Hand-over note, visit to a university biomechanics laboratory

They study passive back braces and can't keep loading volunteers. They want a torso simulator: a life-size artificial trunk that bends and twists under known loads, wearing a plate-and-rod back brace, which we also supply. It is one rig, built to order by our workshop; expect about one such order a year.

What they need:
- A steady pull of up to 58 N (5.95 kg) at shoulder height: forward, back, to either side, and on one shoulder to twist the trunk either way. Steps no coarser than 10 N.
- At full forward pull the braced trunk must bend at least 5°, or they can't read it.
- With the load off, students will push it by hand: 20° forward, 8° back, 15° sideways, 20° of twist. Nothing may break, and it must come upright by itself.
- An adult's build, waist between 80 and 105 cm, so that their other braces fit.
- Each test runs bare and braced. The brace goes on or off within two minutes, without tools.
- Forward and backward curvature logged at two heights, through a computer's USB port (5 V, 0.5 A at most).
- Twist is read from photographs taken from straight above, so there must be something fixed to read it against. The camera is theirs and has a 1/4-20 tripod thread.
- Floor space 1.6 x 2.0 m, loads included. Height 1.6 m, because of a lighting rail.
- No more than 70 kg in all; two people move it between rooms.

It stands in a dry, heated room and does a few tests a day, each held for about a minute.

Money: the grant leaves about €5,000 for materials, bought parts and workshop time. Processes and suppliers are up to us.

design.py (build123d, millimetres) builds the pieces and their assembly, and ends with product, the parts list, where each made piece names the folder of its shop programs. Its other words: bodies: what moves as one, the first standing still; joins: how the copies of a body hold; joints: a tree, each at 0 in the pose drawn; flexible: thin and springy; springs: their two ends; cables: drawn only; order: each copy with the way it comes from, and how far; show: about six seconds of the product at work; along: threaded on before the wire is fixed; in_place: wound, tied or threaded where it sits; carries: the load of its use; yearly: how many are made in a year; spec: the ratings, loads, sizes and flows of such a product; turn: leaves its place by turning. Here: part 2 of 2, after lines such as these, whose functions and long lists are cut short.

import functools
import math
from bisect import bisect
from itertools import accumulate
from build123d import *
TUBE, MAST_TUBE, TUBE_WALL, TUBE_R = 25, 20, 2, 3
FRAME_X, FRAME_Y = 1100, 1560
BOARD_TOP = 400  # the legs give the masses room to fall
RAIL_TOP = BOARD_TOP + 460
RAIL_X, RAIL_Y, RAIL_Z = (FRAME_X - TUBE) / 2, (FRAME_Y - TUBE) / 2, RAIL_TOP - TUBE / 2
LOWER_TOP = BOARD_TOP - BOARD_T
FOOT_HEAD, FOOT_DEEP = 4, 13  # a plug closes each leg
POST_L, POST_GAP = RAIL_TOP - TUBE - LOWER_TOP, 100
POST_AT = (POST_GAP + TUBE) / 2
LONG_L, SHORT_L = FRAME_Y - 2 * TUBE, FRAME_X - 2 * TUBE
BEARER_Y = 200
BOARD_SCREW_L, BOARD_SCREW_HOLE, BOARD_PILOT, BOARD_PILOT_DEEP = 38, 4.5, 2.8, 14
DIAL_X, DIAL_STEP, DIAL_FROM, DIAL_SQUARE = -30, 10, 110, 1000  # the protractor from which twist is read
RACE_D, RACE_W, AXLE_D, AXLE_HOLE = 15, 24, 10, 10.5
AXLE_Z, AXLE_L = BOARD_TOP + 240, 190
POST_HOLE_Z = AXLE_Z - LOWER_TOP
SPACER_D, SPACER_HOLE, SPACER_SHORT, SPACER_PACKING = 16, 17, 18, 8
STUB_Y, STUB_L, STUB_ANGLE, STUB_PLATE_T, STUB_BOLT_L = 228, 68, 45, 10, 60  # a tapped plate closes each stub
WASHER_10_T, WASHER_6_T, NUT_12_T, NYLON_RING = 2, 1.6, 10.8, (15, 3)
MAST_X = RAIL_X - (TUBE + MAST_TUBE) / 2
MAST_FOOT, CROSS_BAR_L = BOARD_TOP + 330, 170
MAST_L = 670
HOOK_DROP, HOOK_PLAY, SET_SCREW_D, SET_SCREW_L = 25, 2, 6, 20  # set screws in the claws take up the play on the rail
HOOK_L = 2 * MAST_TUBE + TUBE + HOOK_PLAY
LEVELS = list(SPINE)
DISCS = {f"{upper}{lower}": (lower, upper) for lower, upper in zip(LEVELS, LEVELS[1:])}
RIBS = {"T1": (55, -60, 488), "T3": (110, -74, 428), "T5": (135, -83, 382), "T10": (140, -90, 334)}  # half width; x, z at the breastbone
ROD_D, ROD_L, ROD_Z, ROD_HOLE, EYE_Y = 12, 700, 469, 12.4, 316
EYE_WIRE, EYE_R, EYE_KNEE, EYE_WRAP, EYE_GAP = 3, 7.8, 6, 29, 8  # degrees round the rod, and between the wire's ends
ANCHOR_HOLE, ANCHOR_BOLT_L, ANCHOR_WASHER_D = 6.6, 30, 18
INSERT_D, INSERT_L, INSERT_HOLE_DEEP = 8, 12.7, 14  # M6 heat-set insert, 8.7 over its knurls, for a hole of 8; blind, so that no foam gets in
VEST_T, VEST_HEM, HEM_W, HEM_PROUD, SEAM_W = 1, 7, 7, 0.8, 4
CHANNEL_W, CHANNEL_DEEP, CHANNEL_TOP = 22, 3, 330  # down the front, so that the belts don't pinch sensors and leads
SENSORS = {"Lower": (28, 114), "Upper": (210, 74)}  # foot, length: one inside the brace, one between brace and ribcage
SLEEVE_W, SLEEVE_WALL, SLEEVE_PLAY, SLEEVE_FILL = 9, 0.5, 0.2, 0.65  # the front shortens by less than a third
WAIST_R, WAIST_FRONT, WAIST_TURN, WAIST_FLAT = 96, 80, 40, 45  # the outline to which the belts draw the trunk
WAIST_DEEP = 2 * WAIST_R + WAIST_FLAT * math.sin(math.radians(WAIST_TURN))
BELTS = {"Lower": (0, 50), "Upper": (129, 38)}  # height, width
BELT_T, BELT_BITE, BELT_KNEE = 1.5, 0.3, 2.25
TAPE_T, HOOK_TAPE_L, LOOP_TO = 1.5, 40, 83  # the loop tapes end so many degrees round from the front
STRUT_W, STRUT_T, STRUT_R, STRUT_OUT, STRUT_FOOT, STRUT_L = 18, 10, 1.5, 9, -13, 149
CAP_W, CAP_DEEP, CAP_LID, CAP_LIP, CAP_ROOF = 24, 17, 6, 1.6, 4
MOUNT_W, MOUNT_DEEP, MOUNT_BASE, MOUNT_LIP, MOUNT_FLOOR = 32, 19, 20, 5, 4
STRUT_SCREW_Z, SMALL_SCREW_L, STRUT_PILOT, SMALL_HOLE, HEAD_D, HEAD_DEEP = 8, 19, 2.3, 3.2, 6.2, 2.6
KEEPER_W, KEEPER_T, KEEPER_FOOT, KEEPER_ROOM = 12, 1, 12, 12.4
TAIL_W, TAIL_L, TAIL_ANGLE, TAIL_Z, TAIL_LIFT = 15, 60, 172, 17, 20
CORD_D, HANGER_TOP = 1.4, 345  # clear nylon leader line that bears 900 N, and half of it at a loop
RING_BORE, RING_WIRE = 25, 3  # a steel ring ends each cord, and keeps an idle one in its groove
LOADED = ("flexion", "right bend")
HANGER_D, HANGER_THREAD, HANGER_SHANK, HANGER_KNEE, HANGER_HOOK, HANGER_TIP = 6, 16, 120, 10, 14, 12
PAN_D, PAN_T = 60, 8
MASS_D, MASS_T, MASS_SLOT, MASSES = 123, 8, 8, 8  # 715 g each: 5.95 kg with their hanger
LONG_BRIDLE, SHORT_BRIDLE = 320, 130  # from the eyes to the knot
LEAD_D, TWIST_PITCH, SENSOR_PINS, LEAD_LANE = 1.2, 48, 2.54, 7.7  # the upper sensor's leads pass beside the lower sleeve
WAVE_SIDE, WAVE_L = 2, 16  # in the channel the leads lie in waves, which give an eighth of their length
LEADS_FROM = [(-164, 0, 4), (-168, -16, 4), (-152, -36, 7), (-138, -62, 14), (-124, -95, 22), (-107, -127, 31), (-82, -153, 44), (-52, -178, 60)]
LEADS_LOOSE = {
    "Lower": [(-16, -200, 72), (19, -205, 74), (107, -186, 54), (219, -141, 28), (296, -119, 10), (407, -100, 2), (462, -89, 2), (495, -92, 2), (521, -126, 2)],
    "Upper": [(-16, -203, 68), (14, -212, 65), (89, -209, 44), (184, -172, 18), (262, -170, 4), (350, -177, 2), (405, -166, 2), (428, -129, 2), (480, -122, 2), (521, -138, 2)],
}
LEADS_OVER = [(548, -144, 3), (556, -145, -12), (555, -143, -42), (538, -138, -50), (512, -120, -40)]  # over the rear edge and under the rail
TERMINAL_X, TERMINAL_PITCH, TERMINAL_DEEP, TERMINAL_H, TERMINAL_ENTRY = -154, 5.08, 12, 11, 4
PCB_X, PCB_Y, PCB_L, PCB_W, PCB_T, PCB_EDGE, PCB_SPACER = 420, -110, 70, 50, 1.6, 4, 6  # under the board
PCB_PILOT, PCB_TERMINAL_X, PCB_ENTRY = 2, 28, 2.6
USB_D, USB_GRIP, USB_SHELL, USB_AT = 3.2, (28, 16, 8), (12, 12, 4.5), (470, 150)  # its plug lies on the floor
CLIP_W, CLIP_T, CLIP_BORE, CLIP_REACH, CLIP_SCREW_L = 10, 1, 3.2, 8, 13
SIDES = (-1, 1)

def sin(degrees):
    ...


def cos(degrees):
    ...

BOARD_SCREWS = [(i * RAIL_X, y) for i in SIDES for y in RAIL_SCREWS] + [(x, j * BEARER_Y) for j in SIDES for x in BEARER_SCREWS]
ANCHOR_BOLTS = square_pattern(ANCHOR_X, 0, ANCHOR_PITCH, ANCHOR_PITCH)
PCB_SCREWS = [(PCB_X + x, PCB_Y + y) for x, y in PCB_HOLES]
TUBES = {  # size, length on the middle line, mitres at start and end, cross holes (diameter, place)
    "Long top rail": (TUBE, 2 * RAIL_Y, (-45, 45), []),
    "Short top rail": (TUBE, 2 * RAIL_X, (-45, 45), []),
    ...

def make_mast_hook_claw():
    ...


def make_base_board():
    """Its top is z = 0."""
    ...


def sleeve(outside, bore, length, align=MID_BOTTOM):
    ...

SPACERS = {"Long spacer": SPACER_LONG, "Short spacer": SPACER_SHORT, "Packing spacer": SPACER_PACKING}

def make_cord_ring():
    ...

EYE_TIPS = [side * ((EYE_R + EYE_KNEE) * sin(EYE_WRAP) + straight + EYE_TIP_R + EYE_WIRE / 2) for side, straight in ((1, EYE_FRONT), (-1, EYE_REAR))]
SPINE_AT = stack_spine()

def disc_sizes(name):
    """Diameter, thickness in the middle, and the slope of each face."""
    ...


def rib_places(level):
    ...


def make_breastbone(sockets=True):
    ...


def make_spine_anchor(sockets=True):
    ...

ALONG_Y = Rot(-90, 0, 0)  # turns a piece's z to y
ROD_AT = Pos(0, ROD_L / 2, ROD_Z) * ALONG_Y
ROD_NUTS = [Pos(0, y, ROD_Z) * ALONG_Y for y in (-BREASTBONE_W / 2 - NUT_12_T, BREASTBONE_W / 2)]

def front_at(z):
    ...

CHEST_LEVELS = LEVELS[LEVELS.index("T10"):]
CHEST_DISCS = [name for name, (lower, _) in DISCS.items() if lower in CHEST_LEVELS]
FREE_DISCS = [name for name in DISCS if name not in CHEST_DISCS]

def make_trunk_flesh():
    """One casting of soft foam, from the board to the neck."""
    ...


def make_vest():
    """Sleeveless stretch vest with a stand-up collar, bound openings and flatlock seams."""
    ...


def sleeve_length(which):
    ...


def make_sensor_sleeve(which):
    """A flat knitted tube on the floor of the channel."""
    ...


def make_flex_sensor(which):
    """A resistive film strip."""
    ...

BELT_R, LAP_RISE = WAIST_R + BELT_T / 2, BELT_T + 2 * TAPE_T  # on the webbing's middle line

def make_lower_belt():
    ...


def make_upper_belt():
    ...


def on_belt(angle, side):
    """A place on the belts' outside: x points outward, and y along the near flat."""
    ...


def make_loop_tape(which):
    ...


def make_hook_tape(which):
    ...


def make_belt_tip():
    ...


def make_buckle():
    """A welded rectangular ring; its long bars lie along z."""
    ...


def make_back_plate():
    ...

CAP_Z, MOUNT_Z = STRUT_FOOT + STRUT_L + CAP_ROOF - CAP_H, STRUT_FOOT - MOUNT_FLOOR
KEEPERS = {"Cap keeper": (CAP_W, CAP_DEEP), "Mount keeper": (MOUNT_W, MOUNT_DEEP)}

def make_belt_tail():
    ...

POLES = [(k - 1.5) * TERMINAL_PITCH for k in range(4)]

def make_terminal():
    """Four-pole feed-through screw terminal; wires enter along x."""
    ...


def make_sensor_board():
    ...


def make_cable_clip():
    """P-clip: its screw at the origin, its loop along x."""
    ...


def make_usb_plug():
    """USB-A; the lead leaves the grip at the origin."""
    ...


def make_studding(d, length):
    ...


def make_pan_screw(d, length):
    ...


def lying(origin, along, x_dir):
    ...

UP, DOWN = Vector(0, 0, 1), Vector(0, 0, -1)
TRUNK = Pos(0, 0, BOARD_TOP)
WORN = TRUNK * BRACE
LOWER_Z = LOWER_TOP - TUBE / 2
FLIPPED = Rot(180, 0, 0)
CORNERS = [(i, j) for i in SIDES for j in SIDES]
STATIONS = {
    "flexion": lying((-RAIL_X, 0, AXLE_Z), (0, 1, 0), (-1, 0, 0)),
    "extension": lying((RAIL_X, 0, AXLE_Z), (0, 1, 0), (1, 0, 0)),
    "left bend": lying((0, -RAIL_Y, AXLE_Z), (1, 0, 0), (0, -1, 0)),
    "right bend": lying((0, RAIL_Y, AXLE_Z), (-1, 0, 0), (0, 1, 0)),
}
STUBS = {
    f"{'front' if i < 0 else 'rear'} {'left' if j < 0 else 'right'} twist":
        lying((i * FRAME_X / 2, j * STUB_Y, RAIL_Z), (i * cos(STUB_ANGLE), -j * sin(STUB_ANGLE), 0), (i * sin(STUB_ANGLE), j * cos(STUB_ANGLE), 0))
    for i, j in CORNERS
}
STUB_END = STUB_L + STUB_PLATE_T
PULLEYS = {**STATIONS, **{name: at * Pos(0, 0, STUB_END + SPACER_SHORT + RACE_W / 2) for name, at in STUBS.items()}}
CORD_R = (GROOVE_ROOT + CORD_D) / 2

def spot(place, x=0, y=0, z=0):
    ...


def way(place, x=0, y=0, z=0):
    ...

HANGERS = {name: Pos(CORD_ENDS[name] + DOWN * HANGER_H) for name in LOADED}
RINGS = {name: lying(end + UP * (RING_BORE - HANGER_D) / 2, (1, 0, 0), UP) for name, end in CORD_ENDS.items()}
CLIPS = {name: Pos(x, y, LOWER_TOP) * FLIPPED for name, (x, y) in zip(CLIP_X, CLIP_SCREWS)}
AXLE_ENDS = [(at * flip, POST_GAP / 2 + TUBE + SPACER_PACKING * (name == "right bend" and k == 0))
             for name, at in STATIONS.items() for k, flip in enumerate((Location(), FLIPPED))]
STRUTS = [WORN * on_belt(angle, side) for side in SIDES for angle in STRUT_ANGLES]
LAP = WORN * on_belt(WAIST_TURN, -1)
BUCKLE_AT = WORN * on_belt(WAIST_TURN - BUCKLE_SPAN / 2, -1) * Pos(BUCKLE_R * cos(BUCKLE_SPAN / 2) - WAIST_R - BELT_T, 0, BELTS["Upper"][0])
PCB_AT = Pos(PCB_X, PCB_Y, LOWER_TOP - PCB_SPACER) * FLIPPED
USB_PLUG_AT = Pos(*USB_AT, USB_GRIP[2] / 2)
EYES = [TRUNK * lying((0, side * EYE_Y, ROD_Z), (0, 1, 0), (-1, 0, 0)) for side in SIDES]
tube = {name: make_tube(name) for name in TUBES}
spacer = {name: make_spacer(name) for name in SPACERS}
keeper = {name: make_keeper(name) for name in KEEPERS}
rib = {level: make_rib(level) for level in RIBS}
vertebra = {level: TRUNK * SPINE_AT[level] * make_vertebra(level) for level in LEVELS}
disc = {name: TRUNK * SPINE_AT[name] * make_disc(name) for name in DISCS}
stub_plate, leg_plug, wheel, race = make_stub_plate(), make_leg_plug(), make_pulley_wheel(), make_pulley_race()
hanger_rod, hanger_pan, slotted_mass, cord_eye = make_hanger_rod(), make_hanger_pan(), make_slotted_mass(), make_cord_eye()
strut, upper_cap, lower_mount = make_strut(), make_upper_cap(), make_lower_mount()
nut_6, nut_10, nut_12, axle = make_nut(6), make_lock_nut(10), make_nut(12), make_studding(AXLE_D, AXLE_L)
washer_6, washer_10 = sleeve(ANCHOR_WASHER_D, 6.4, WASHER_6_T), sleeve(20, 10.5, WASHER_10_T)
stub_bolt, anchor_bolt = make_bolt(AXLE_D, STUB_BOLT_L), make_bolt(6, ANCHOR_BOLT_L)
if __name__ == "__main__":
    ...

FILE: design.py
    board_screw, small_screw = make_pan_screw(3.9, BOARD_SCREW_L), make_pan_screw(2.9, SMALL_SCREW_L)
    insert, pcb_spacer = sleeve(INSERT_D, 6, INSERT_L), sleeve(6, SMALL_HOLE, PCB_SPACER)
    claw, set_screw, cord_ring = make_mast_hook_claw(), make_studding(SET_SCREW_D, SET_SCREW_L), make_cord_ring()
    cable_clip, clip_screw = make_cable_clip(), make_pan_screw(2.9, CLIP_SCREW_L)
    assembly = Compound(children=[
        TRUNK * make_trunk_flesh(),  # Trunk flesh-1
        *[lying((i * RAIL_X, -RAIL_Y, RAIL_Z), (0, 1, 0), (i, 0, 0)) * tube["Long top rail"] for i in SIDES],  # Long top rail
        *[lying((-RAIL_X, j * RAIL_Y, RAIL_Z), (1, 0, 0), (0, j, 0)) * tube["Short top rail"] for j in SIDES],  # Short top rail
        *[Pos(i * RAIL_X, j * RAIL_Y, FOOT_HEAD) * tube["Leg"] for i, j in CORNERS],  # Leg
        *[Pos(i * RAIL_X, j * RAIL_Y, 0) * leg_plug for i, j in CORNERS],  # Leg plug
        *[lying((i * RAIL_X, -LONG_L / 2, LOWER_Z), (0, 1, 0), UP) * tube["Long lower rail"] for i in SIDES],  # Long lower rail
        *[lying((-SHORT_L / 2, j * RAIL_Y, LOWER_Z), (1, 0, 0), UP) * tube["Short lower rail"] for j in SIDES],  # Short lower rail
        *[lying((-SHORT_L / 2, j * BEARER_Y, LOWER_Z), (1, 0, 0), UP) * tube["Bearer"] for j in SIDES],  # Bearer
        *[lying(spot(at, z=s * POST_AT) + DOWN * POST_HOLE_Z, UP, way(at, z=-s)) * tube["Post"] for at in STATIONS.values() for s in SIDES],  # Post
        *[at * Rot(0, 0, 180) * tube["Stub"] for at in STUBS.values()],  # Stub
        *[at * Pos(0, 0, STUB_L) * stub_plate for at in STUBS.values()],  # Stub plate
        TRUNK * make_base_board(),  # Base board-1
        *[Pos(x, y, LOWER_TOP - TUBE) * FLIPPED * board_screw for x, y in BOARD_SCREWS],  # Board screw

        Pos(MAST_X, 0, MAST_FOOT) * tube["Mast"],  # Mast-1
        lying((MAST_X, -CROSS_BAR_L / 2, MAST_FOOT - MAST_TUBE / 2), (0, 1, 0), UP) * tube["Mast cross bar"],  # Mast cross bar-1
        *[lying((MAST_X - MAST_TUBE / 2, j * MAST_TUBE, RAIL_TOP + MAST_TUBE / 2), (1, 0, 0), UP) * tube["Mast hook arm"] for j in SIDES],  # Mast hook arm
        *[Pos(MAST_X - MAST_TUBE + HOOK_L, j * MAST_TUBE, RAIL_TOP - HOOK_DROP) * claw for j in SIDES],  # Mast hook claw
        *[lying((FRAME_X / 2 + SET_SCREW_L, j * MAST_TUBE, RAIL_TOP - HOOK_DROP / 2), (1, 0, 0), UP) * set_screw for j in SIDES],  # Mast set screw
        lying((MAST_X - MAST_TUBE / 2, 0, MAST_FOOT + MAST_L - MAST_TUBE), (-1, 0, 0), (0, 1, 0)) * tube["Camera boom"],  # Camera boom-1

        *[at * wheel for at in PULLEYS.values()],  # Pulley wheel
        *[at * race for at in PULLEYS.values()],  # Pulley race
        *[at * Pos(0, 0, (AXLE_L + SPACER_PACKING * (name == "right bend")) / 2) * axle for name, at in STATIONS.items()],  # Axle
        *[at * Pos(0, 0, RACE_W / 2) * spacer["Long spacer"] for at, _ in AXLE_ENDS],  # Long spacer
        STATIONS["right bend"] * Pos(0, 0, POST_GAP / 2 + TUBE) * spacer["Packing spacer"],  # Packing spacer-1
        *[at * Pos(0, 0, end) * washer_10 for at, end in AXLE_ENDS],  # Axle washer
        *[at * Pos(0, 0, end + WASHER_10_T) * nut_10 for at, end in AXLE_ENDS],  # Axle nut
        *[at * Pos(0, 0, STUB_END) * spacer["Short spacer"] for at in STUBS.values()],  # Short spacer
        *[PULLEYS[name] * Pos(0, 0, RACE_W / 2) * washer_10 for name in STUBS],  # Axle washer
        *[PULLEYS[name] * Pos(0, 0, RACE_W / 2 + WASHER_10_T) * stub_bolt for name in STUBS],  # Stub bolt

        *[at * cord_ring for at in RINGS.values()],  # Cord ring
        *[at * Rot(90, 0, 0) * hanger_rod for at in HANGERS.values()],  # Hanger rod
        *[at * Pos(0, 0, HANGER_THREAD - PAN_T) * hanger_pan for at in HANGERS.values()],  # Hanger pan
        *[at * Pos(0, 0, HANGER_THREAD - PAN_T) * FLIPPED * nut_6 for at in HANGERS.values()],  # Hanger nut
        *[HANGERS["flexion"] * Pos(0, 0, HANGER_THREAD + k * MASS_T) * Rot(0, 0, 90 + 180 * k) * slotted_mass for k in range(MASSES)],  # Slotted mass

        TRUNK * make_spine_anchor(),  # Spine anchor-1
        *[TRUNK * Pos(x, y, 0) * insert for x, y in ANCHOR_BOLTS],  # Anchor insert
        *[Pos(x, y, LOWER_TOP) * FLIPPED * washer_6 for x, y in ANCHOR_BOLTS],  # Anchor washer
        *[Pos(x, y, LOWER_TOP - WASHER_6_T) * FLIPPED * anchor_bolt for x, y in ANCHOR_BOLTS],  # Anchor bolt
        vertebra["L5"],  # Vertebra L5-1
        disc["L4L5"],  # Disc L4L5-1
        vertebra["L4"],  # Vertebra L4-1
        disc["L3L4"],  # Disc L3L4-1
        vertebra["L3"],  # Vertebra L3-1
        disc["L2L3"],  # Disc L2L3-1
        vertebra["L2"],  # Vertebra L2-1
        disc["L1L2"],  # Disc L1L2-1
        vertebra["L1"],  # Vertebra L1-1
        disc["T12L1"],  # Disc T12L1-1
        vertebra["T12"],  # Vertebra T12-1
        disc["T11T12"],  # Disc T11T12-1
        vertebra["T11"],  # Vertebra T11-1
        disc["T10T11"],  # Disc T10T11-1
        vertebra["T10"],  # Vertebra T10-1
        disc["T9T10"],  # Disc T9T10-1
        vertebra["T9"],  # Vertebra T9-1
        disc["T8T9"],  # Disc T8T9-1
        vertebra["T8"],  # Vertebra T8-1
        disc["T7T8"],  # Disc T7T8-1
        vertebra["T7"],  # Vertebra T7-1
        disc["T6T7"],  # Disc T6T7-1
        vertebra["T6"],  # Vertebra T6-1
        disc["T5T6"],  # Disc T5T6-1
        vertebra["T5"],  # Vertebra T5-1
        disc["T4T5"],  # Disc T4T5-1
        vertebra["T4"],  # Vertebra T4-1
        disc["T3T4"],  # Disc T3T4-1
        vertebra["T3"],  # Vertebra T3-1
        disc["T2T3"],  # Disc T2T3-1
        vertebra["T2"],  # Vertebra T2-1
        disc["T1T2"],  # Disc T1T2-1
        vertebra["T1"],  # Vertebra T1-1
        *[TRUNK * at * rib["T1"] for at in rib_places("T1")],  # Rib T1
        *[TRUNK * at * rib["T3"] for at in rib_places("T3")],  # Rib T3
        *[TRUNK * at * rib["T5"] for at in rib_places("T5")],  # Rib T5
        *[TRUNK * at * rib["T10"] for at in rib_places("T10")],  # Rib T10
        TRUNK * make_breastbone(),  # Breastbone-1
        TRUNK * ROD_AT * make_studding(ROD_D, ROD_L),  # Shoulder rod-1
        *[TRUNK * at * nut_12 for at in ROD_NUTS],  # Rod nut
        *[at * Pos(0, 0, z) * nut_12 for at in EYES for z in (-EYE_WIRE / 2 - NUT_12_T, EYE_WIRE / 2)],  # Rod nut
        *[at * cord_eye for at in EYES],  # Cord eye
        TRUNK * make_sensor_sleeve("Lower"),  # Lower sensor sleeve-1
        TRUNK * make_sensor_sleeve("Upper"),  # Upper sensor sleeve-1
        TRUNK * make_flex_sensor("Lower"),  # Lower flex sensor-1
        TRUNK * make_flex_sensor("Upper"),  # Upper flex sensor-1
        TRUNK * make_vest(),  # Vest-1

        WORN * Pos(0, 0, BELTS["Lower"][0]) * make_lower_belt(),  # Lower belt-1
        WORN * Pos(0, 0, BELTS["Upper"][0]) * make_upper_belt(),  # Upper belt-1
        LAP * Pos(0, 0, BELTS["Lower"][0]) * make_loop_tape("Lower"),  # Lower loop tape-1
        LAP * Pos(0, 0, BELTS["Upper"][0]) * make_loop_tape("Upper"),  # Upper loop tape-1
        LAP * Pos(TAPE_T, WAIST_FLAT, BELTS["Lower"][0]) * make_hook_tape("Lower"),  # Lower hook tape-1
        LAP * Pos(TAPE_T, WAIST_FLAT, BELTS["Upper"][0]) * make_hook_tape("Upper"),  # Upper hook tape-1
        LAP * Pos(LAP_RISE, WAIST_FLAT, BELTS["Lower"][0]) * Rot(0, 90, 0) * make_belt_tip(),  # Belt tip-1
        BUCKLE_AT * make_buckle(),  # Buckle-1
        WORN * lying((WAIST_DEEP / 2 + BELT_T, 0, 0), (1, 0, 0), (0, 1, 0)) * make_back_plate(),  # Back plate-1
        WORN * on_belt(TAIL_ANGLE, -1) * Pos(0, 0, TAIL_Z) * FLIPPED * make_belt_tail(),  # Belt tail-1
        *[at * Pos(0, 0, MOUNT_Z) * lower_mount for at in STRUTS],  # Lower mount
        *[at * Pos(STRUT_OUT, 0, STRUT_FOOT) * strut for at in STRUTS],  # Strut
        *[at * Pos(0, 0, CAP_Z) * upper_cap for at in STRUTS],  # Upper cap
        *[at * Pos(STRUT_OUT, MOUNT_W / 2 + KEEPER_T - HEAD_DEEP, STRUT_FOOT + STRUT_SCREW_Z) * ALONG_Y * small_screw for at in STRUTS],  # Strut screw
        *[at * Pos(0, 0, MOUNT_Z + MOUNT_BASE + KEEPER_ROOM / 2) * keeper["Mount keeper"] for at in STRUTS],  # Mount keeper
        *[at * Pos(0, 0, CAP_Z + CAP_LIP + KEEPER_ROOM / 2) * keeper["Cap keeper"] for at in STRUTS],  # Cap keeper

        TRUNK * Pos(TERMINAL_X, 0, 0) * make_terminal(),  # Sensor terminal-1
        PCB_AT * make_sensor_board(),  # Sensor board-1
        *[Pos(x, y, LOWER_TOP - PCB_SPACER) * pcb_spacer for x, y in PCB_SCREWS],  # Sensor board spacer
        *[Pos(x, y, LOWER_TOP - PCB_SPACER - PCB_T) * FLIPPED * small_screw for x, y in PCB_SCREWS],  # Sensor board screw
        *[at * cable_clip for at in CLIPS.values()],  # Cable clip
        *[at * Pos(0, 0, 2 * CLIP_T) * clip_screw for at in CLIPS.values()],  # Cable clip screw
        USB_PLUG_AT * make_usb_plug(),  # USB plug-1
    ])


# ================================================================ motion
LOAD_N = 58  # 5.95 kg
FLEXION, EXTENSION, SIDE_BEND, TWIST = 25, 10, 20, 25  # degrees of room for the whole trunk; at its ends the skin is strained by about a quarter
SHOWN = (9, 5, 7, 12.5)
# Each free disc's share of the forward bend, the side bend and the twist. The bends gather low down, inside the brace, where the moment is greatest.
DISC_SHARES = dict(zip(FREE_DISCS, [(0.27, 0.3, 0.16), (0.23, 0.23, 0.18), (0.14, 0.14, 0.13), (0.13, 0.13, 0.14), (0.1, 0.09, 0.13), (0.08, 0.07, 0.13), (0.05, 0.04, 0.13)]))


def chest_after(forward=0, sideways=0, twist=0):
    """How the chest has moved when the trunk is bent and twisted by so many degrees in all."""
    moved = Location()
    for name, (bend, side, turn) in DISC_SHARES.items():
        centre = spot(TRUNK * SPINE_AT[name])
        moved = moved * Pos(centre) * Rot(-side * sideways, -bend * forward, turn * twist) * Pos(-centre)
    return moved


# ================================================================ cords and leads
def along(body, point, heading):
    return [body, [round(v, 2) for v in point], [round(v, 3) for v in Vector(heading).normalized()]]


def over_pulley(name, source):
    """Where a cord from source runs onto the pulley, round it, and down to its ring."""
    at = PULLEYS[name]
    out, offset = way(at, x=1), source - at.position
    first = math.degrees(math.atan2(offset.Z, offset.dot(out)) - math.acos(CORD_R / math.hypot(offset.Z, offset.dot(out))))
    first %= 360
    turns = [first * (1 - k / 3) for k in range(4)]
    wrap = [along("frame", at.position + (out * cos(a) + UP * sin(a)) * CORD_R, out * sin(a) - UP * cos(a)) for a in turns]
    return wrap + [along(f"{name} hanger" if name in LOADED else "frame", spot(RINGS[name], (RING_BORE + RING_WIRE) / 2), DOWN)]


def rod_end(name):
    """Each side cord pulls the end on its own side; each twist cord pulls the end on the other."""
    return EYES[(PULLEYS[name].position.Y > 0) == (name in STATIONS)]


def hitches(name):
    """Where a cord's loops are hitched on the smooth wire of the eyes: the front ones for a pull forward, the rear ones for a pull back."""
    front, rear = EYE_TIPS
    tip = front if PULLEYS[name].position.X < 0 else rear
    if name in ("flexion", "extension"):
        return [spot(eye, tip) for eye in EYES]
    return [spot(rod_end(name), x) for x in (EYE_TIPS if name in STATIONS else [tip])]


def pulled_at(name):
    return sum(hitches(name), Vector()) / len(hitches(name))


def load_cords(name):
    """One cord for a twist; for a bend a bridle, knotted to one: from both rod ends, or sideways from both eyes of one link."""
    source = pulled_at(name)
    wrap = over_pulley(name, source)
    onto = Vector(wrap[0][1])
    if name in STUBS:
        return [[along("chest", source, onto - source), *wrap]]
    knot = source + (onto - source).normalized() * (LONG_BRIDLE if name in ("flexion", "extension") else SHORT_BRIDLE)
    legs = [[along("chest", start, knot - start), along("chest", knot, knot - start)] for start in hitches(name)]
    return [*legs, [along("chest", knot, onto - knot), *wrap]]


def pay_out(name, moved):
    """Millimetres of cord that run over the pulley when the chest has moved so."""
    top = PULLEYS[name].position + UP * CORD_R
    return round((top - pulled_at(name)).length - (top - spot(moved * Pos(pulled_at(name)))).length, 1)


def pose(forward=0, sideways=0, twist=0):
    moved, move = chest_after(forward, sideways, twist), {}
    for name, (bend, side, turn) in DISC_SHARES.items():
        move |= {f"{name}.tilt": -bend * forward, f"{name}.lean": side * sideways, f"{name}.turn": turn * twist}
    move |= {f"{name} pulley": math.degrees(pay_out(name, moved) / CORD_R) for name in PULLEYS}
    move |= {f"{name} cord": pay_out(name, moved) for name in LOADED}
    return {name: round(value, 2) for name, value in move.items()}


def six_tests(forward, back, sideways, twist):
    return [pose(forward), pose(-back), pose(0, sideways), pose(0, -sideways), pose(0, 0, twist), pose(0, 0, -twist)]


ENDS = six_tests(FLEXION, EXTENSION, SIDE_BEND, TWIST)


def span(joint):
    return [min(end[joint] for end in ENDS), max(end[joint] for end in ENDS)]


def body_of(level):
    return "frame" if level == LEVELS[0] else "chest" if level in CHEST_LEVELS else level


def disc_joint(name):
    """A round foam disc gives every way."""
    lower, upper = map(body_of, DISCS[name])
    return {"name": name, "type": "ball", "on": lower, "moves": upper, "at": list(spot(TRUNK * SPINE_AT[name])), "axis": [0, 0, 1],
            "range": {part: span(f"{name}.{part}") for part in ("tilt", "lean", "turn")}}


def disc_spring(name):
    """A free disc is glued to both end plates, and springs the one back over the other."""
    ends = [[body_of(level), list(spot(TRUNK * SPINE_AT[name], z=side * disc_sizes(name)[1] / 2))] for level, side in zip(DISCS[name], SIDES)]
    return {"copy": f"Disc {name}-1", "from": ends[0], "to": ends[1]}


def pole(which, side):
    """y of the terminal pole for one lead of a sensor; the lower sensor has the two on the near side."""
    return POLES[(0 if which == "Lower" else 2) + (side > 0)]


def sensor_lead(which, side):
    """From a pin of the sensor in waves down the channel, and under the vest's hem to the terminal."""
    foot, pin = SENSORS[which][0], side * SENSOR_PINS / 2
    lane = (-WAVE_SIDE if which == "Lower" else LEAD_LANE) + side * LEAD_D / 2

    def in_channel(z, y):
        return along("chest", spot(TRUNK, front_at(z) + CHANNEL_DEEP - LEAD_D, y, z), (front_at(z - 1) - front_at(z), 0, -1))

    crests = range(foot - WAVE_L // 2, VEST_HEM + HEM_W, -WAVE_L // 2)
    points = [in_channel(foot, pin), *(in_channel(z, lane - WAVE_SIDE * (-1) ** k) for k, z in enumerate(crests))]
    points.append(along("frame", spot(TRUNK, front_at(0) - 3 * VEST_T, (lane + pole(which, side)) / 2, TERMINAL_ENTRY), (-1, 0, 0)))
    return points + [along("frame", spot(TRUNK, TERMINAL_X + TERMINAL_DEEP / 2 - 2, pole(which, side), TERMINAL_ENTRY), (-1, 0, 0))]


def through_clip(name, y=0, z=0):
    return [along("frame", spot(CLIPS[name], x * CLIP_W / 2, CLIP_REACH + y, CLIP_T + CLIP_BORE / 2 + z), (-1, 0, 0)) for x in (1, -1)]


def board_lead(which, side):
    """One core of a twisted pair, from the terminal through its clip to the sensor board."""
    y = pole(which, side)
    route = Edge.make_spline([spot(TRUNK, *point) for point in (*LEADS_FROM[1:], *LEADS_LOOSE[which], *LEADS_OVER)])
    count = round(4 * route.length / TWIST_PITCH)
    twisted = []
    for k in range(count + 1):
        ahead = route % (k / count)
        across_it = ahead.cross(Vector(0.3, 0.3, 1)).normalized()
        twisted.append(route @ (k / count) + (across_it * cos(90 * k) + ahead.cross(across_it) * sin(90 * k)) * side * LEAD_D / 2)
    start = spot(TRUNK, TERMINAL_X - TERMINAL_DEEP / 2 + 2, y, TERMINAL_ENTRY)
    end = spot(PCB_AT, PCB_TERMINAL_X + 4, y, PCB_T + PCB_ENTRY)
    clipped = through_clip("sensors", math.copysign(LEAD_D / 2, y), side * LEAD_D / 2)
    line = [spot(TRUNK, LEADS_FROM[0][0], y - 2, TERMINAL_ENTRY), *twisted, Vector(clipped[0][1])]
    loose = [along("frame", b, c - a) for a, b, c in zip([start, *line], line, line[1:])]
    return [along("frame", start, (-1, 0, 0)), *loose, *clipped, along("frame", end, (-1, 0, 0))]


FLEXION_PULL = load_cords("flexion")[-1][0][2]  # the way in which 5.95 kg draw the shoulder rod
_, TWIST_AT, TWIST_PULL = load_cords("front right twist")[0][0]  # the hardest pull on a cord eye
USB_LEAD = [along("frame", spot(PCB_AT, 1.5 - PCB_L / 2, 0, PCB_T + PCB_ENTRY), (-1, 0, 0)), *through_clip("USB"), along("frame", (PCB_X - 2 * PCB_L, PCB_Y, BOARD_TOP / 2), DOWN),
            along("frame", (PCB_X - 2 * PCB_L, 0, USB_D), (0, 1, 0)), along("frame", USB_PLUG_AT.position, (1, 0, 0))]


def copies(piece, count):
    return [f"{piece}-{k + 1}" for k in range(count)]


def made(name, material, finish, **more):
    return {name: {"folder": name.lower().replace(" ", "_"), "material": material, "finish": finish, **more}}


def put(names, way_in, travel=40):
    return {"put": [names] if isinstance(names, str) else names, "from": [round(v, 4) for v in Vector(way_in)], "travel": travel}


def tapped(d, pitch, depth):
    return [{"male": False, "d": d, "pitch": pitch, "from": [0, 0, 0], "to": [0, 0, depth]}]


STEEL, BLACK = "mild steel S235", "black paint"
PULLEY = "gym cable pulley 100 mm, nylon, with sealed ball bearing, bore 10"
RING = dict(zip(RINGS, copies("Cord ring", len(RINGS))))
RIB_COPIES = [copy for level in RIBS for copy in copies(f"Rib {level}", 2)]
CAST_IN = [*(f"Vertebra {n}-1" for n in CHEST_LEVELS), *(f"Disc {n}-1" for n in CHEST_DISCS), *RIB_COPIES, "Breastbone-1", "Shoulder rod-1", *copies("Rod nut", 2)]
SLEEVED = [f"{which} {piece}-1" for which in SENSORS for piece in ("sensor sleeve", "flex sensor")]
TAPES = [f"{which} {kind} tape-1" for which in BELTS for kind in ("loop", "hook")]
BRACE_COPIES = ["Lower belt-1", "Upper belt-1", *TAPES, "Belt tip-1", "Belt tail-1", "Buckle-1", "Back plate-1",
                *(copy for piece in ("Lower mount", "Strut", "Upper cap", "Strut screw", *KEEPERS) for copy in copies(piece, len(STRUTS)))]
POST_RAILS = ["Long {} rail-1", "Long {} rail-2", "Short {} rail-1", "Short {} rail-2"]
STUB_RAILS = ["Long top rail-1", "Long top rail-1", "Long top rail-2", "Long top rail-2"]
WELDS = [
    *([f"Leg-{k + 1}", f"{kind} {tier} rail-{n}"] for k in range(4) for kind, n in (("Long", k // 2 + 1), ("Short", k % 2 + 1)) for tier in ("top", "lower")),
    *([f"Long top rail-{i}", f"Short top rail-{j}"] for i in (1, 2) for j in (1, 2)),
    *([f"Bearer-{j}", f"Long lower rail-{i}"] for i in (1, 2) for j in (1, 2)),
    *([f"Post-{k + 1}", POST_RAILS[k // 2].format(tier)] for k in range(8) for tier in ("top", "lower")),
    *([f"Stub-{k + 1}", other] for k in range(4) for other in (STUB_RAILS[k], f"Stub plate-{k + 1}")),
    *(["Mast-1", other] for other in ("Mast cross bar-1", "Camera boom-1", *copies("Mast hook arm", 2))),
    *([f"Mast hook arm-{k}", f"Mast hook claw-{k}"] for k in (1, 2)),
]


def station_steps(k, at):
    axis = way(at, z=1)
    ends = [(2 * k + 1, axis), (2 * k + 2, -axis)]
    return [*({"put": [f"Long spacer-{n}"], "path": [list(-side * RACE_W), list(way(at, x=40))]} for n, side in ends),
            put([f"Pulley wheel-{k + 1}", f"Pulley race-{k + 1}"], way(at, x=1), 120),
            put(f"Axle-{k + 1}", axis, AXLE_L),
            *([put("Packing spacer-1", axis)] if k == 3 else []),
            *(put(f"{piece}-{n}", side) for piece in ("Axle washer", "Axle nut") for n, side in ends)]


def stub_steps(k, at):
    axis = way(at, z=1)
    return [put(f"Short spacer-{k + 1}", axis), put([f"Pulley wheel-{k + 5}", f"Pulley race-{k + 5}"], axis),
            put(f"Axle washer-{k + 9}", axis), put(f"Stub bolt-{k + 1}", axis, STUB_BOLT_L + 10)]


def spine_steps(levels, discs):
    """Vertebrae and discs in turn, each set square onto the one below."""
    names = [(f"Vertebra {n}-1", n) for n in levels] + [(f"Disc {n}-1", n) for n in discs]
    return [put(copy, way(SPINE_AT[n], z=1), 20) for copy, n in sorted(names, key=lambda item: SPINE_AT[item[1]].position.Z)]


def sensor_steps(which):
    foot, length = SENSORS[which]
    mouth = (front_at(foot) - front_at(foot + length), 0, -length)
    return [{"group": f"{which} sensor", "steps": [{"put": [f"{which} sensor sleeve-1"]}, put(f"{which} flex sensor-1", Vector(mouth).normalized(), length)]},
            put(f"@{which} sensor", (-1, 0, 0))]


def strut_steps(k, at):
    up, out = way(at, z=1), way(at, x=1)
    return [{"group": f"strut {k}", "steps": [{"put": [f"Lower mount-{k}"]}, put(f"Strut-{k}", up), put(f"Strut screw-{k}", way(at, y=1), 25), put(f"Upper cap-{k}", up)]},
            put(f"@strut {k}", out), put([f"Mount keeper-{k}", f"Cap keeper-{k}"], out)]


product = {
    "name": "Torso simulator rig with plate-and-rod back brace",
    "yearly": 1,
    "pieces": {
        **{name: entry for tube_name in TUBES for name, entry in made(tube_name, STEEL, BLACK).items()},
        **made("Stub plate", STEEL, BLACK, threads=tapped(AXLE_D, 1.5, STUB_PLATE_T)),
        **made("Mast hook claw", STEEL, BLACK, threads=[{"male": False, "d": SET_SCREW_D, "pitch": 1, "from": [MAST_TUBE / 2, 0, HOOK_DROP / 2], "to": [-MAST_TUBE / 2, 0, HOOK_DROP / 2]}]),
        **made("Base board", "plywood", "#d8202c paint"),
        **{name: entry for spacer_name in SPACERS for name, entry in made(spacer_name, "PLA", "#e0202a plastic").items()},
        **made("Hanger rod", STEEL, "zinc steel", threads=[{"male": True, "d": HANGER_D, "pitch": 1, "from": [0, 0, 0], "to": [0, HANGER_THREAD, 0]}]),
        **made("Hanger pan", STEEL, "zinc steel", threads=tapped(HANGER_D, 1, PAN_T)),
        **made("Slotted mass", STEEL, "zinc steel"),
        **made("Cord eye", "stainless spring steel 301", "stainless steel"),
        **made("Spine anchor", "ABS", "ivory plastic"),
        **{name: entry for n in LEVELS for name, entry in made(f"Vertebra {n}", "ABS", "ivory plastic").items()},
        **{name: entry for n in DISCS for name, entry in made(f"Disc {n}", "foam", "#9fb4c8 foam").items()},
        **{name: entry for n in RIBS for name, entry in made(f"Rib {n}", "ABS", "ivory plastic").items()},
        **made("Breastbone", "ABS", "ivory plastic"),
        **made("Trunk flesh", "foam", "#f6f1da foam"),
        **{name: entry for n in ("Lower belt", "Upper belt", "Belt tip", "Belt tail", *KEEPERS) for name, entry in made(n, "fabric", "black fabric").items()},
        **made("Back plate", "PP", "white plastic"),
        **made("Strut", "PVC", "white plastic"),
        **made("Upper cap", "PLA", "#2596dc plastic"),
        **made("Lower mount", "PLA", "#2596dc plastic"),
        **made("Sensor board", "FR4", "green"),
        "Vest": {"bought": "sleeveless stretch vest, men's M", "material": "fabric", "finish": "#1f1d1e fabric", "grams": 130},
        **{f"{which} {kind} tape": {"bought": f"sew-on {kind} tape {width} mm, cut to length", "material": "fabric", "finish": "black fabric", "grams": grams}
           for which, (_, width) in BELTS.items() for kind, grams in (("hook", 0.7), ("loop", 1.7))},
        "Buckle": {"bought": "welded rectangular ring for 38 mm webbing, wire 3, blackened", "material": "steel", "finish": "blackened steel", "grams": 6},
        **{f"{which} sensor sleeve": {"bought": f"flat knitted elastic tube {SLEEVE_W} mm, cut to {sleeve_length(which)}", "material": "fabric", "finish": "white fabric", "grams": 0.5}
           for which in SENSORS},
        "Pulley wheel": {"bought": PULLEY, "material": "PA6", "finish": "black plastic", "grams": 155},
        "Pulley race": {"bought": PULLEY, "material": "steel", "finish": "zinc steel", "grams": 18},
        "Leg plug": {"bought": "ribbed square insert for 25 x 25 x 2 tube", "material": "polyethylene", "finish": "black plastic", "grams": 3.7},
        **{f"{which} flex sensor": {"bought": f"resistive flex sensor {SENSORS[which][1]} mm, {kilohms} kilohm", "material": "PET", "finish": "#b8862b plastic", "grams": 0.5, "flexible": True}
           for which, kilohms in zip(SENSORS, ("10 to 30", "25 to 125"))},
        "Sensor terminal": {"bought": "feed-through screw terminal block, 4 poles, 5.08 mm, 300 V, 10 A", "material": "PA6", "finish": "#27a04a plastic", "grams": 5},

        "Sensor board spacer": {"bought": "round spacer M3 x 6, bore 3.2, outside 6, nylon", "material": "PA6", "finish": "white plastic", "grams": 0.14},
        "Cable clip": {"bought": "nylon P-clip for 3.2 mm cable, hole 3.2", "material": "PA6", "finish": "white plastic", "grams": 0.4},
        "Cord ring": {"bought": "welded round ring 3 x 25, zinc plated", "material": "steel", "finish": "zinc steel", "grams": 4.9},
        "USB plug": {"bought": "USB supply and data lead, A plug to mini-B, 1 m, 5 V 0.5 A", "material": "PVC", "finish": "black plastic", "grams": 7},
        "Shoulder rod": {"bought": f"ROD M{ROD_D}x{ROD_L}"},
        "Rod nut": {"bought": f"ISO4032 M{ROD_D}"},
        "Axle": {"bought": f"ROD M{AXLE_D}x{AXLE_L}"},
        "Axle washer": {"bought": f"ISO7089 M{AXLE_D}"},
        "Axle nut": {"bought": f"ISO7040 M{AXLE_D}"},  # 2 N m at most, for the printed spacers' sake
        "Stub bolt": {"bought": f"ISO4017 M{AXLE_D}x{STUB_BOLT_L}"},  # 2 N m, with thread-locking compound
        "Mast set screw": {"bought": f"ISO4026 M{SET_SCREW_D}x{SET_SCREW_L}"},
        "Hanger nut": {"bought": f"ISO4032 M{HANGER_D}"},
        "Anchor insert": {"bought": f"brass heat-set insert M6 x {INSERT_L}, for a hole of {INSERT_D}", "material": "brass", "finish": "brass", "grams": 2.8, "threads": tapped(6, 1, INSERT_L)},
        "Anchor washer": {"bought": "large washer ISO 7093, 6.4 x 18 x 1.6", "material": "steel", "finish": "zinc steel", "grams": 2.8},
        "Anchor bolt": {"bought": f"ISO4017 M6x{ANCHOR_BOLT_L}"},
        "Board screw": {"bought": f"TAPPING 3.9x{BOARD_SCREW_L}"},
        "Strut screw": {"bought": f"TAPPING 2.9x{SMALL_SCREW_L}"},
        "Cable clip screw": {"bought": f"TAPPING 2.9x{CLIP_SCREW_L}"},
        "Sensor board screw": {"bought": f"TAPPING 2.9x{SMALL_SCREW_L}"},
    },
    "bodies": {
        "frame": ["Base board-1"],
        **{upper: [f"Vertebra {upper}-1", f"Disc {above}-1"] for (_, upper), above in zip(map(DISCS.get, FREE_DISCS), FREE_DISCS[1:])},
        "chest": [*CAST_IN, *copies("Rod nut", 6)[2:], *copies("Cord eye", 2),
                  "Trunk flesh-1", "Vest-1", *SLEEVED, *BRACE_COPIES],
        **{f"{name} wheel": [f"Pulley wheel-{k + 1}"] for k, name in enumerate(PULLEYS)},
        **{f"{name} hanger": [f"Hanger {part}-{k + 1}" for part in ("rod", "pan", "nut")] + [RING[name]] + (copies("Slotted mass", MASSES) if k == 0 else []) for k, name in enumerate(LOADED)},
    },
    "joins": [
        *([*pair, "weld"] for pair in WELDS),  # MIG fillets
        *([f"Leg plug-{k}", f"Leg-{k}", "press"] for k in (1, 2, 3, 4)),
        *(["Base board-1", tube_copy, "rests"] for tube_copy in (*copies("Long lower rail", 2), *copies("Bearer", 2))),
        *([arm, "Long top rail-2", "rests"] for arm in copies("Mast hook arm", 2)),  # the mast hangs there; its set screws keep it from sliding
        *([upper, lower, "rests"] for lower, upper in zip(["Hanger pan-1", *copies("Slotted mass", MASSES)], copies("Slotted mass", MASSES))),
        *([insert_copy, "Spine anchor-1", "press"] for insert_copy in copies("Anchor insert", 4)),  # knurled, and melted in with an iron
        ["Vertebra L5-1", "Spine anchor-1", "glue"],  # ABS cement, as on the ribs
        # Flexible polyurethane adhesive on both faces of every disc; the bond from a free disc to the next body stands under springs.
        *([f"Disc {name}-1", f"Vertebra {level}-1", "glue"] for name, levels in DISCS.items() for level in levels if body_of(level) == body_of(levels[0])),
        *([copy, bone, "glue"] for level in RIBS for copy in copies(f"Rib {level}", 2) for bone in (f"Vertebra {level}-1", "Breastbone-1")),
        *(["Trunk flesh-1", copy, "overmould"] for copy in CAST_IN),
        ["Trunk flesh-1", "Base board-1", "glue"],  # all over its foot, which takes most of the bending moment into the board
        *([f"{which} sensor sleeve-1", "Trunk flesh-1", "glue"] for which in SENSORS),  # latex adhesive, all along
        *([f"{which} flex sensor-1", f"{which} sensor sleeve-1", "glue"] for which in SENSORS),  # only the 6 mm at its pins
        *([RING[name], f"Hanger rod-{k}", "linked"] for k, name in enumerate(LOADED, 1)),
        ["Sensor terminal-1", "Base board-1", "glue"],
        ["Vest-1", "Trunk flesh-1", "press"],  # it grips by its own stretch
        ["Lower belt-1", "Vest-1", "clamp"],  # both belts are drawn tight round the trunk and closed by their tapes
        *([f"{which} belt-1", "Back plate-1", "sew"] for which in BELTS),  # woven through its slots without stitches, and held there by their tension
        *([f"{which} {kind} tape-1", f"{which} belt-1", "sew"] for which in BELTS for kind in ("loop", "hook")),
        ["Belt tip-1", "Lower belt-1", "sew"], ["Belt tail-1", "Lower belt-1", "sew"],
        *([copy, belt, "sew"] for piece, belt in (("Mount keeper", "Lower belt-1"), ("Cap keeper", "Upper belt-1")) for copy in copies(piece, len(STRUTS))),
        *([copy, belt, "glue"] for piece, belt in (("Lower mount", "Lower belt-1"), ("Upper cap", "Upper belt-1")) for copy in copies(piece, len(STRUTS))),
        *([cap, strut, "glue"] for cap, strut in zip(copies("Upper cap", len(STRUTS)), copies("Strut", len(STRUTS)))),  # so that a strut can pull as well as push
    ],
    "joints": [
        *map(disc_joint, FREE_DISCS),
        *({"name": f"{name} pulley", "type": "hinge", "on": "frame", "moves": f"{name} wheel", "at": list(at.position), "axis": list(UP.cross(way(at, x=1)))} for name, at in PULLEYS.items()),
        *({"name": f"{name} cord", "type": "cord", "on": "frame", "moves": f"{name} hanger", "at": list(spot(PULLEYS[name], CORD_R)), "axis": [0, 0, -1],
           "range": [min(end, HANGERS[name].position.Z) for end in span(f"{name} cord")]} for name in LOADED),  # the floor stops a hanger
    ],
    # Flesh and discs spring the trunk upright. The flesh's foot is glued to the board all over, and its top is cast round the ribcage.
    "springs": [{"copy": "Trunk flesh-1", "from": ["frame", list(spot(TRUNK, DIAL_X))], "to": ["chest", list(spot(TRUNK * SPINE_AT[CHEST_LEVELS[0]]))]},
                *map(disc_spring, FREE_DISCS)],
    # Force: masses, hanger, ring, cord over its pulley, cord eye, shoulder rod, breastbone, ribs, spine. There is no motor, brake or stop button.
    # Supply: 5 V, 30 mA, by the USB lead to the Arduino Nano on the sensor board, from a computer's port that cuts out at 0.5 A.
    # Lower flex sensor: orange and yellow pair, terminal poles 1 and 2, divider R1, input A0.
    # Upper flex sensor: orange and yellow pair, terminal poles 3 and 4, divider R2, input A1.
    "cables": [
        *({"d": CORD_D, "finish": "clear", "through": points} for name in PULLEYS for points in load_cords(name)),
        *({"d": LEAD_D, "finish": colour, "through": lead(which, side)}
          for lead in (sensor_lead, board_lead) for which in SENSORS for side, colour in zip(SIDES, ("#f07820 plastic", "#f0d040 plastic"))),
        {"d": USB_D, "finish": "black rubber", "through": USB_LEAD},
    ],
    "order": [
        {"put": ["Leg-1"]},
        put("Short lower rail-1", (1, 0, 0)), put("Leg-3", (1, 0, 0)), put(copies("Long lower rail", 2), (0, 1, 0)),
        put(["Leg-2", "Leg-4"], (0, 1, 0)), put(["Short lower rail-2", *copies("Bearer", 2)], UP), put(copies("Post", 8), UP),
        put(copies("Long top rail", 2), UP), put(copies("Short top rail", 2), UP),
        *(put(f"{piece}-{k + 1}", way(at, z=1)) for piece in ("Stub", "Stub plate") for k, at in enumerate(STUBS.values())),
        put(copies("Leg plug", 4), DOWN),
        {"put": ["Base board-1"], "turn": {"at": [FRAME_X / 2, 0, BOARD_TOP + 20], "axis": [0, 1, 0], "angle": 25}, "path": [[-30, 0, 0], [0, 0, 600]]},
        put(copies("Board screw", len(BOARD_SCREWS)), DOWN, 50),
        *(step for k, at in enumerate(STATIONS.values()) for step in station_steps(k, at)),
        *(step for k, at in enumerate(STUBS.values()) for step in stub_steps(k, at)),
        {"group": "trunk", "steps": [
            {"put": ["Spine anchor-1"]}, put(copies("Anchor insert", 4), DOWN, 15), *spine_steps(LEVELS, DISCS),
            put("Breastbone-1", (-1, 0, 0)), put("Shoulder rod-1", (0, 1, 0), ROD_L),
            put("Rod nut-1", (0, -1, 0), ROD_L / 2), put("Rod nut-2", (0, 1, 0), ROD_L / 2),
            put(RIB_COPIES[::2], (0, -1, 0)), put(RIB_COPIES[1::2], (0, 1, 0)),
            {"put": ["Trunk flesh-1"], "in_place": "poured"},  # the mould closes on the rod and the anchor, which locate the skeleton
            *(step for which in SENSORS for step in sensor_steps(which)),
            {"put": ["Vest-1"], "along": "Trunk flesh-1"},  # stretched over the rod's ends and pulled down
        ]},
        put("@trunk", UP, 500), put(copies("Anchor washer", 4), DOWN), put(copies("Anchor bolt", 4), DOWN),
        # The brace is sewn on the bench, where its belts lie open and flat, and is then brought from behind, wrapped round and closed.
        {"group": "brace", "steps": [
            {"put": ["Back plate-1", "Buckle-1"]}, {"put": [f"{which} belt-1" for which in BELTS], "in_place": "threaded"},
            put(TAPES[::2], way(WORN, z=1), 60), put(TAPES[1::2], way(WORN, z=1), 60),
            put("Belt tip-1", way(LAP, x=1)), put("Belt tail-1", way(WORN * on_belt(TAIL_ANGLE, -1), x=1)),
            *(step for k, at in enumerate(STRUTS, 1) for step in strut_steps(k, at)),
        ]},
        put("@brace", (1, 0, 0), 280),
        *(put(copy, (0, side, 0), 60) for side, group in zip(SIDES, (("Rod nut-4", "Cord eye-1", "Rod nut-3"), ("Rod nut-5", "Cord eye-2", "Rod nut-6"))) for copy in group),
        put("Sensor terminal-1", (-1, 0, 0)), put(copies("Sensor board spacer", 4), DOWN), put("Sensor board-1", DOWN), put(copies("Sensor board screw", 4), DOWN),
        put(copies("Cable clip", len(CLIPS)), DOWN), put(copies("Cable clip screw", len(CLIPS)), DOWN), put("USB plug-1", UP),
        {"group": "mast", "steps": [{"put": ["Mast-1"]}, put("Mast cross bar-1", DOWN), put([*copies("Mast hook arm", 2)], (1, 0, 0), 80),
                                    put(copies("Mast hook claw", 2), DOWN), put("Camera boom-1", (-1, 0, 0))]},
        put("@mast", UP, 150), put(copies("Mast set screw", 2), (1, 0, 0)),
        *(put(copies(f"Hanger {part}", len(LOADED)), DOWN) for part in ("rod", "pan", "nut")),
        put([copy for name, copy in RING.items() if name not in LOADED], DOWN),
        {"put": [RING[name] for name in LOADED], "path": [[0, 0, -HANGER_HOOK], [-3 * HANGER_HOOK, 0, 0]]},
        *(put(copy, (0, 1 if k % 2 else -1, 0), MASS_D) for k, copy in enumerate(copies("Slotted mass", MASSES))),
    ],
    "show": [{"move": move, "seconds": seconds} for move, seconds in zip([*six_tests(*SHOWN), pose()], (1, 1.1, 0.9, 1.1, 1, 1.2, 0.7))],
    "carries": [{"on": ["Shoulder rod-1"], "newtons": LOAD_N, "way": FLEXION_PULL}],
    "spec": {
        "grams": 62000,
        "volts": 5,
        "loads": [{"on": "Shoulder rod-1", "newtons": LOAD_N, "way": FLEXION_PULL, "at": list(spot(TRUNK, z=ROD_Z))},
                  {"on": "Cord eye-1", "newtons": LOAD_N, "way": TWIST_PULL, "at": TWIST_AT}],
    },
}
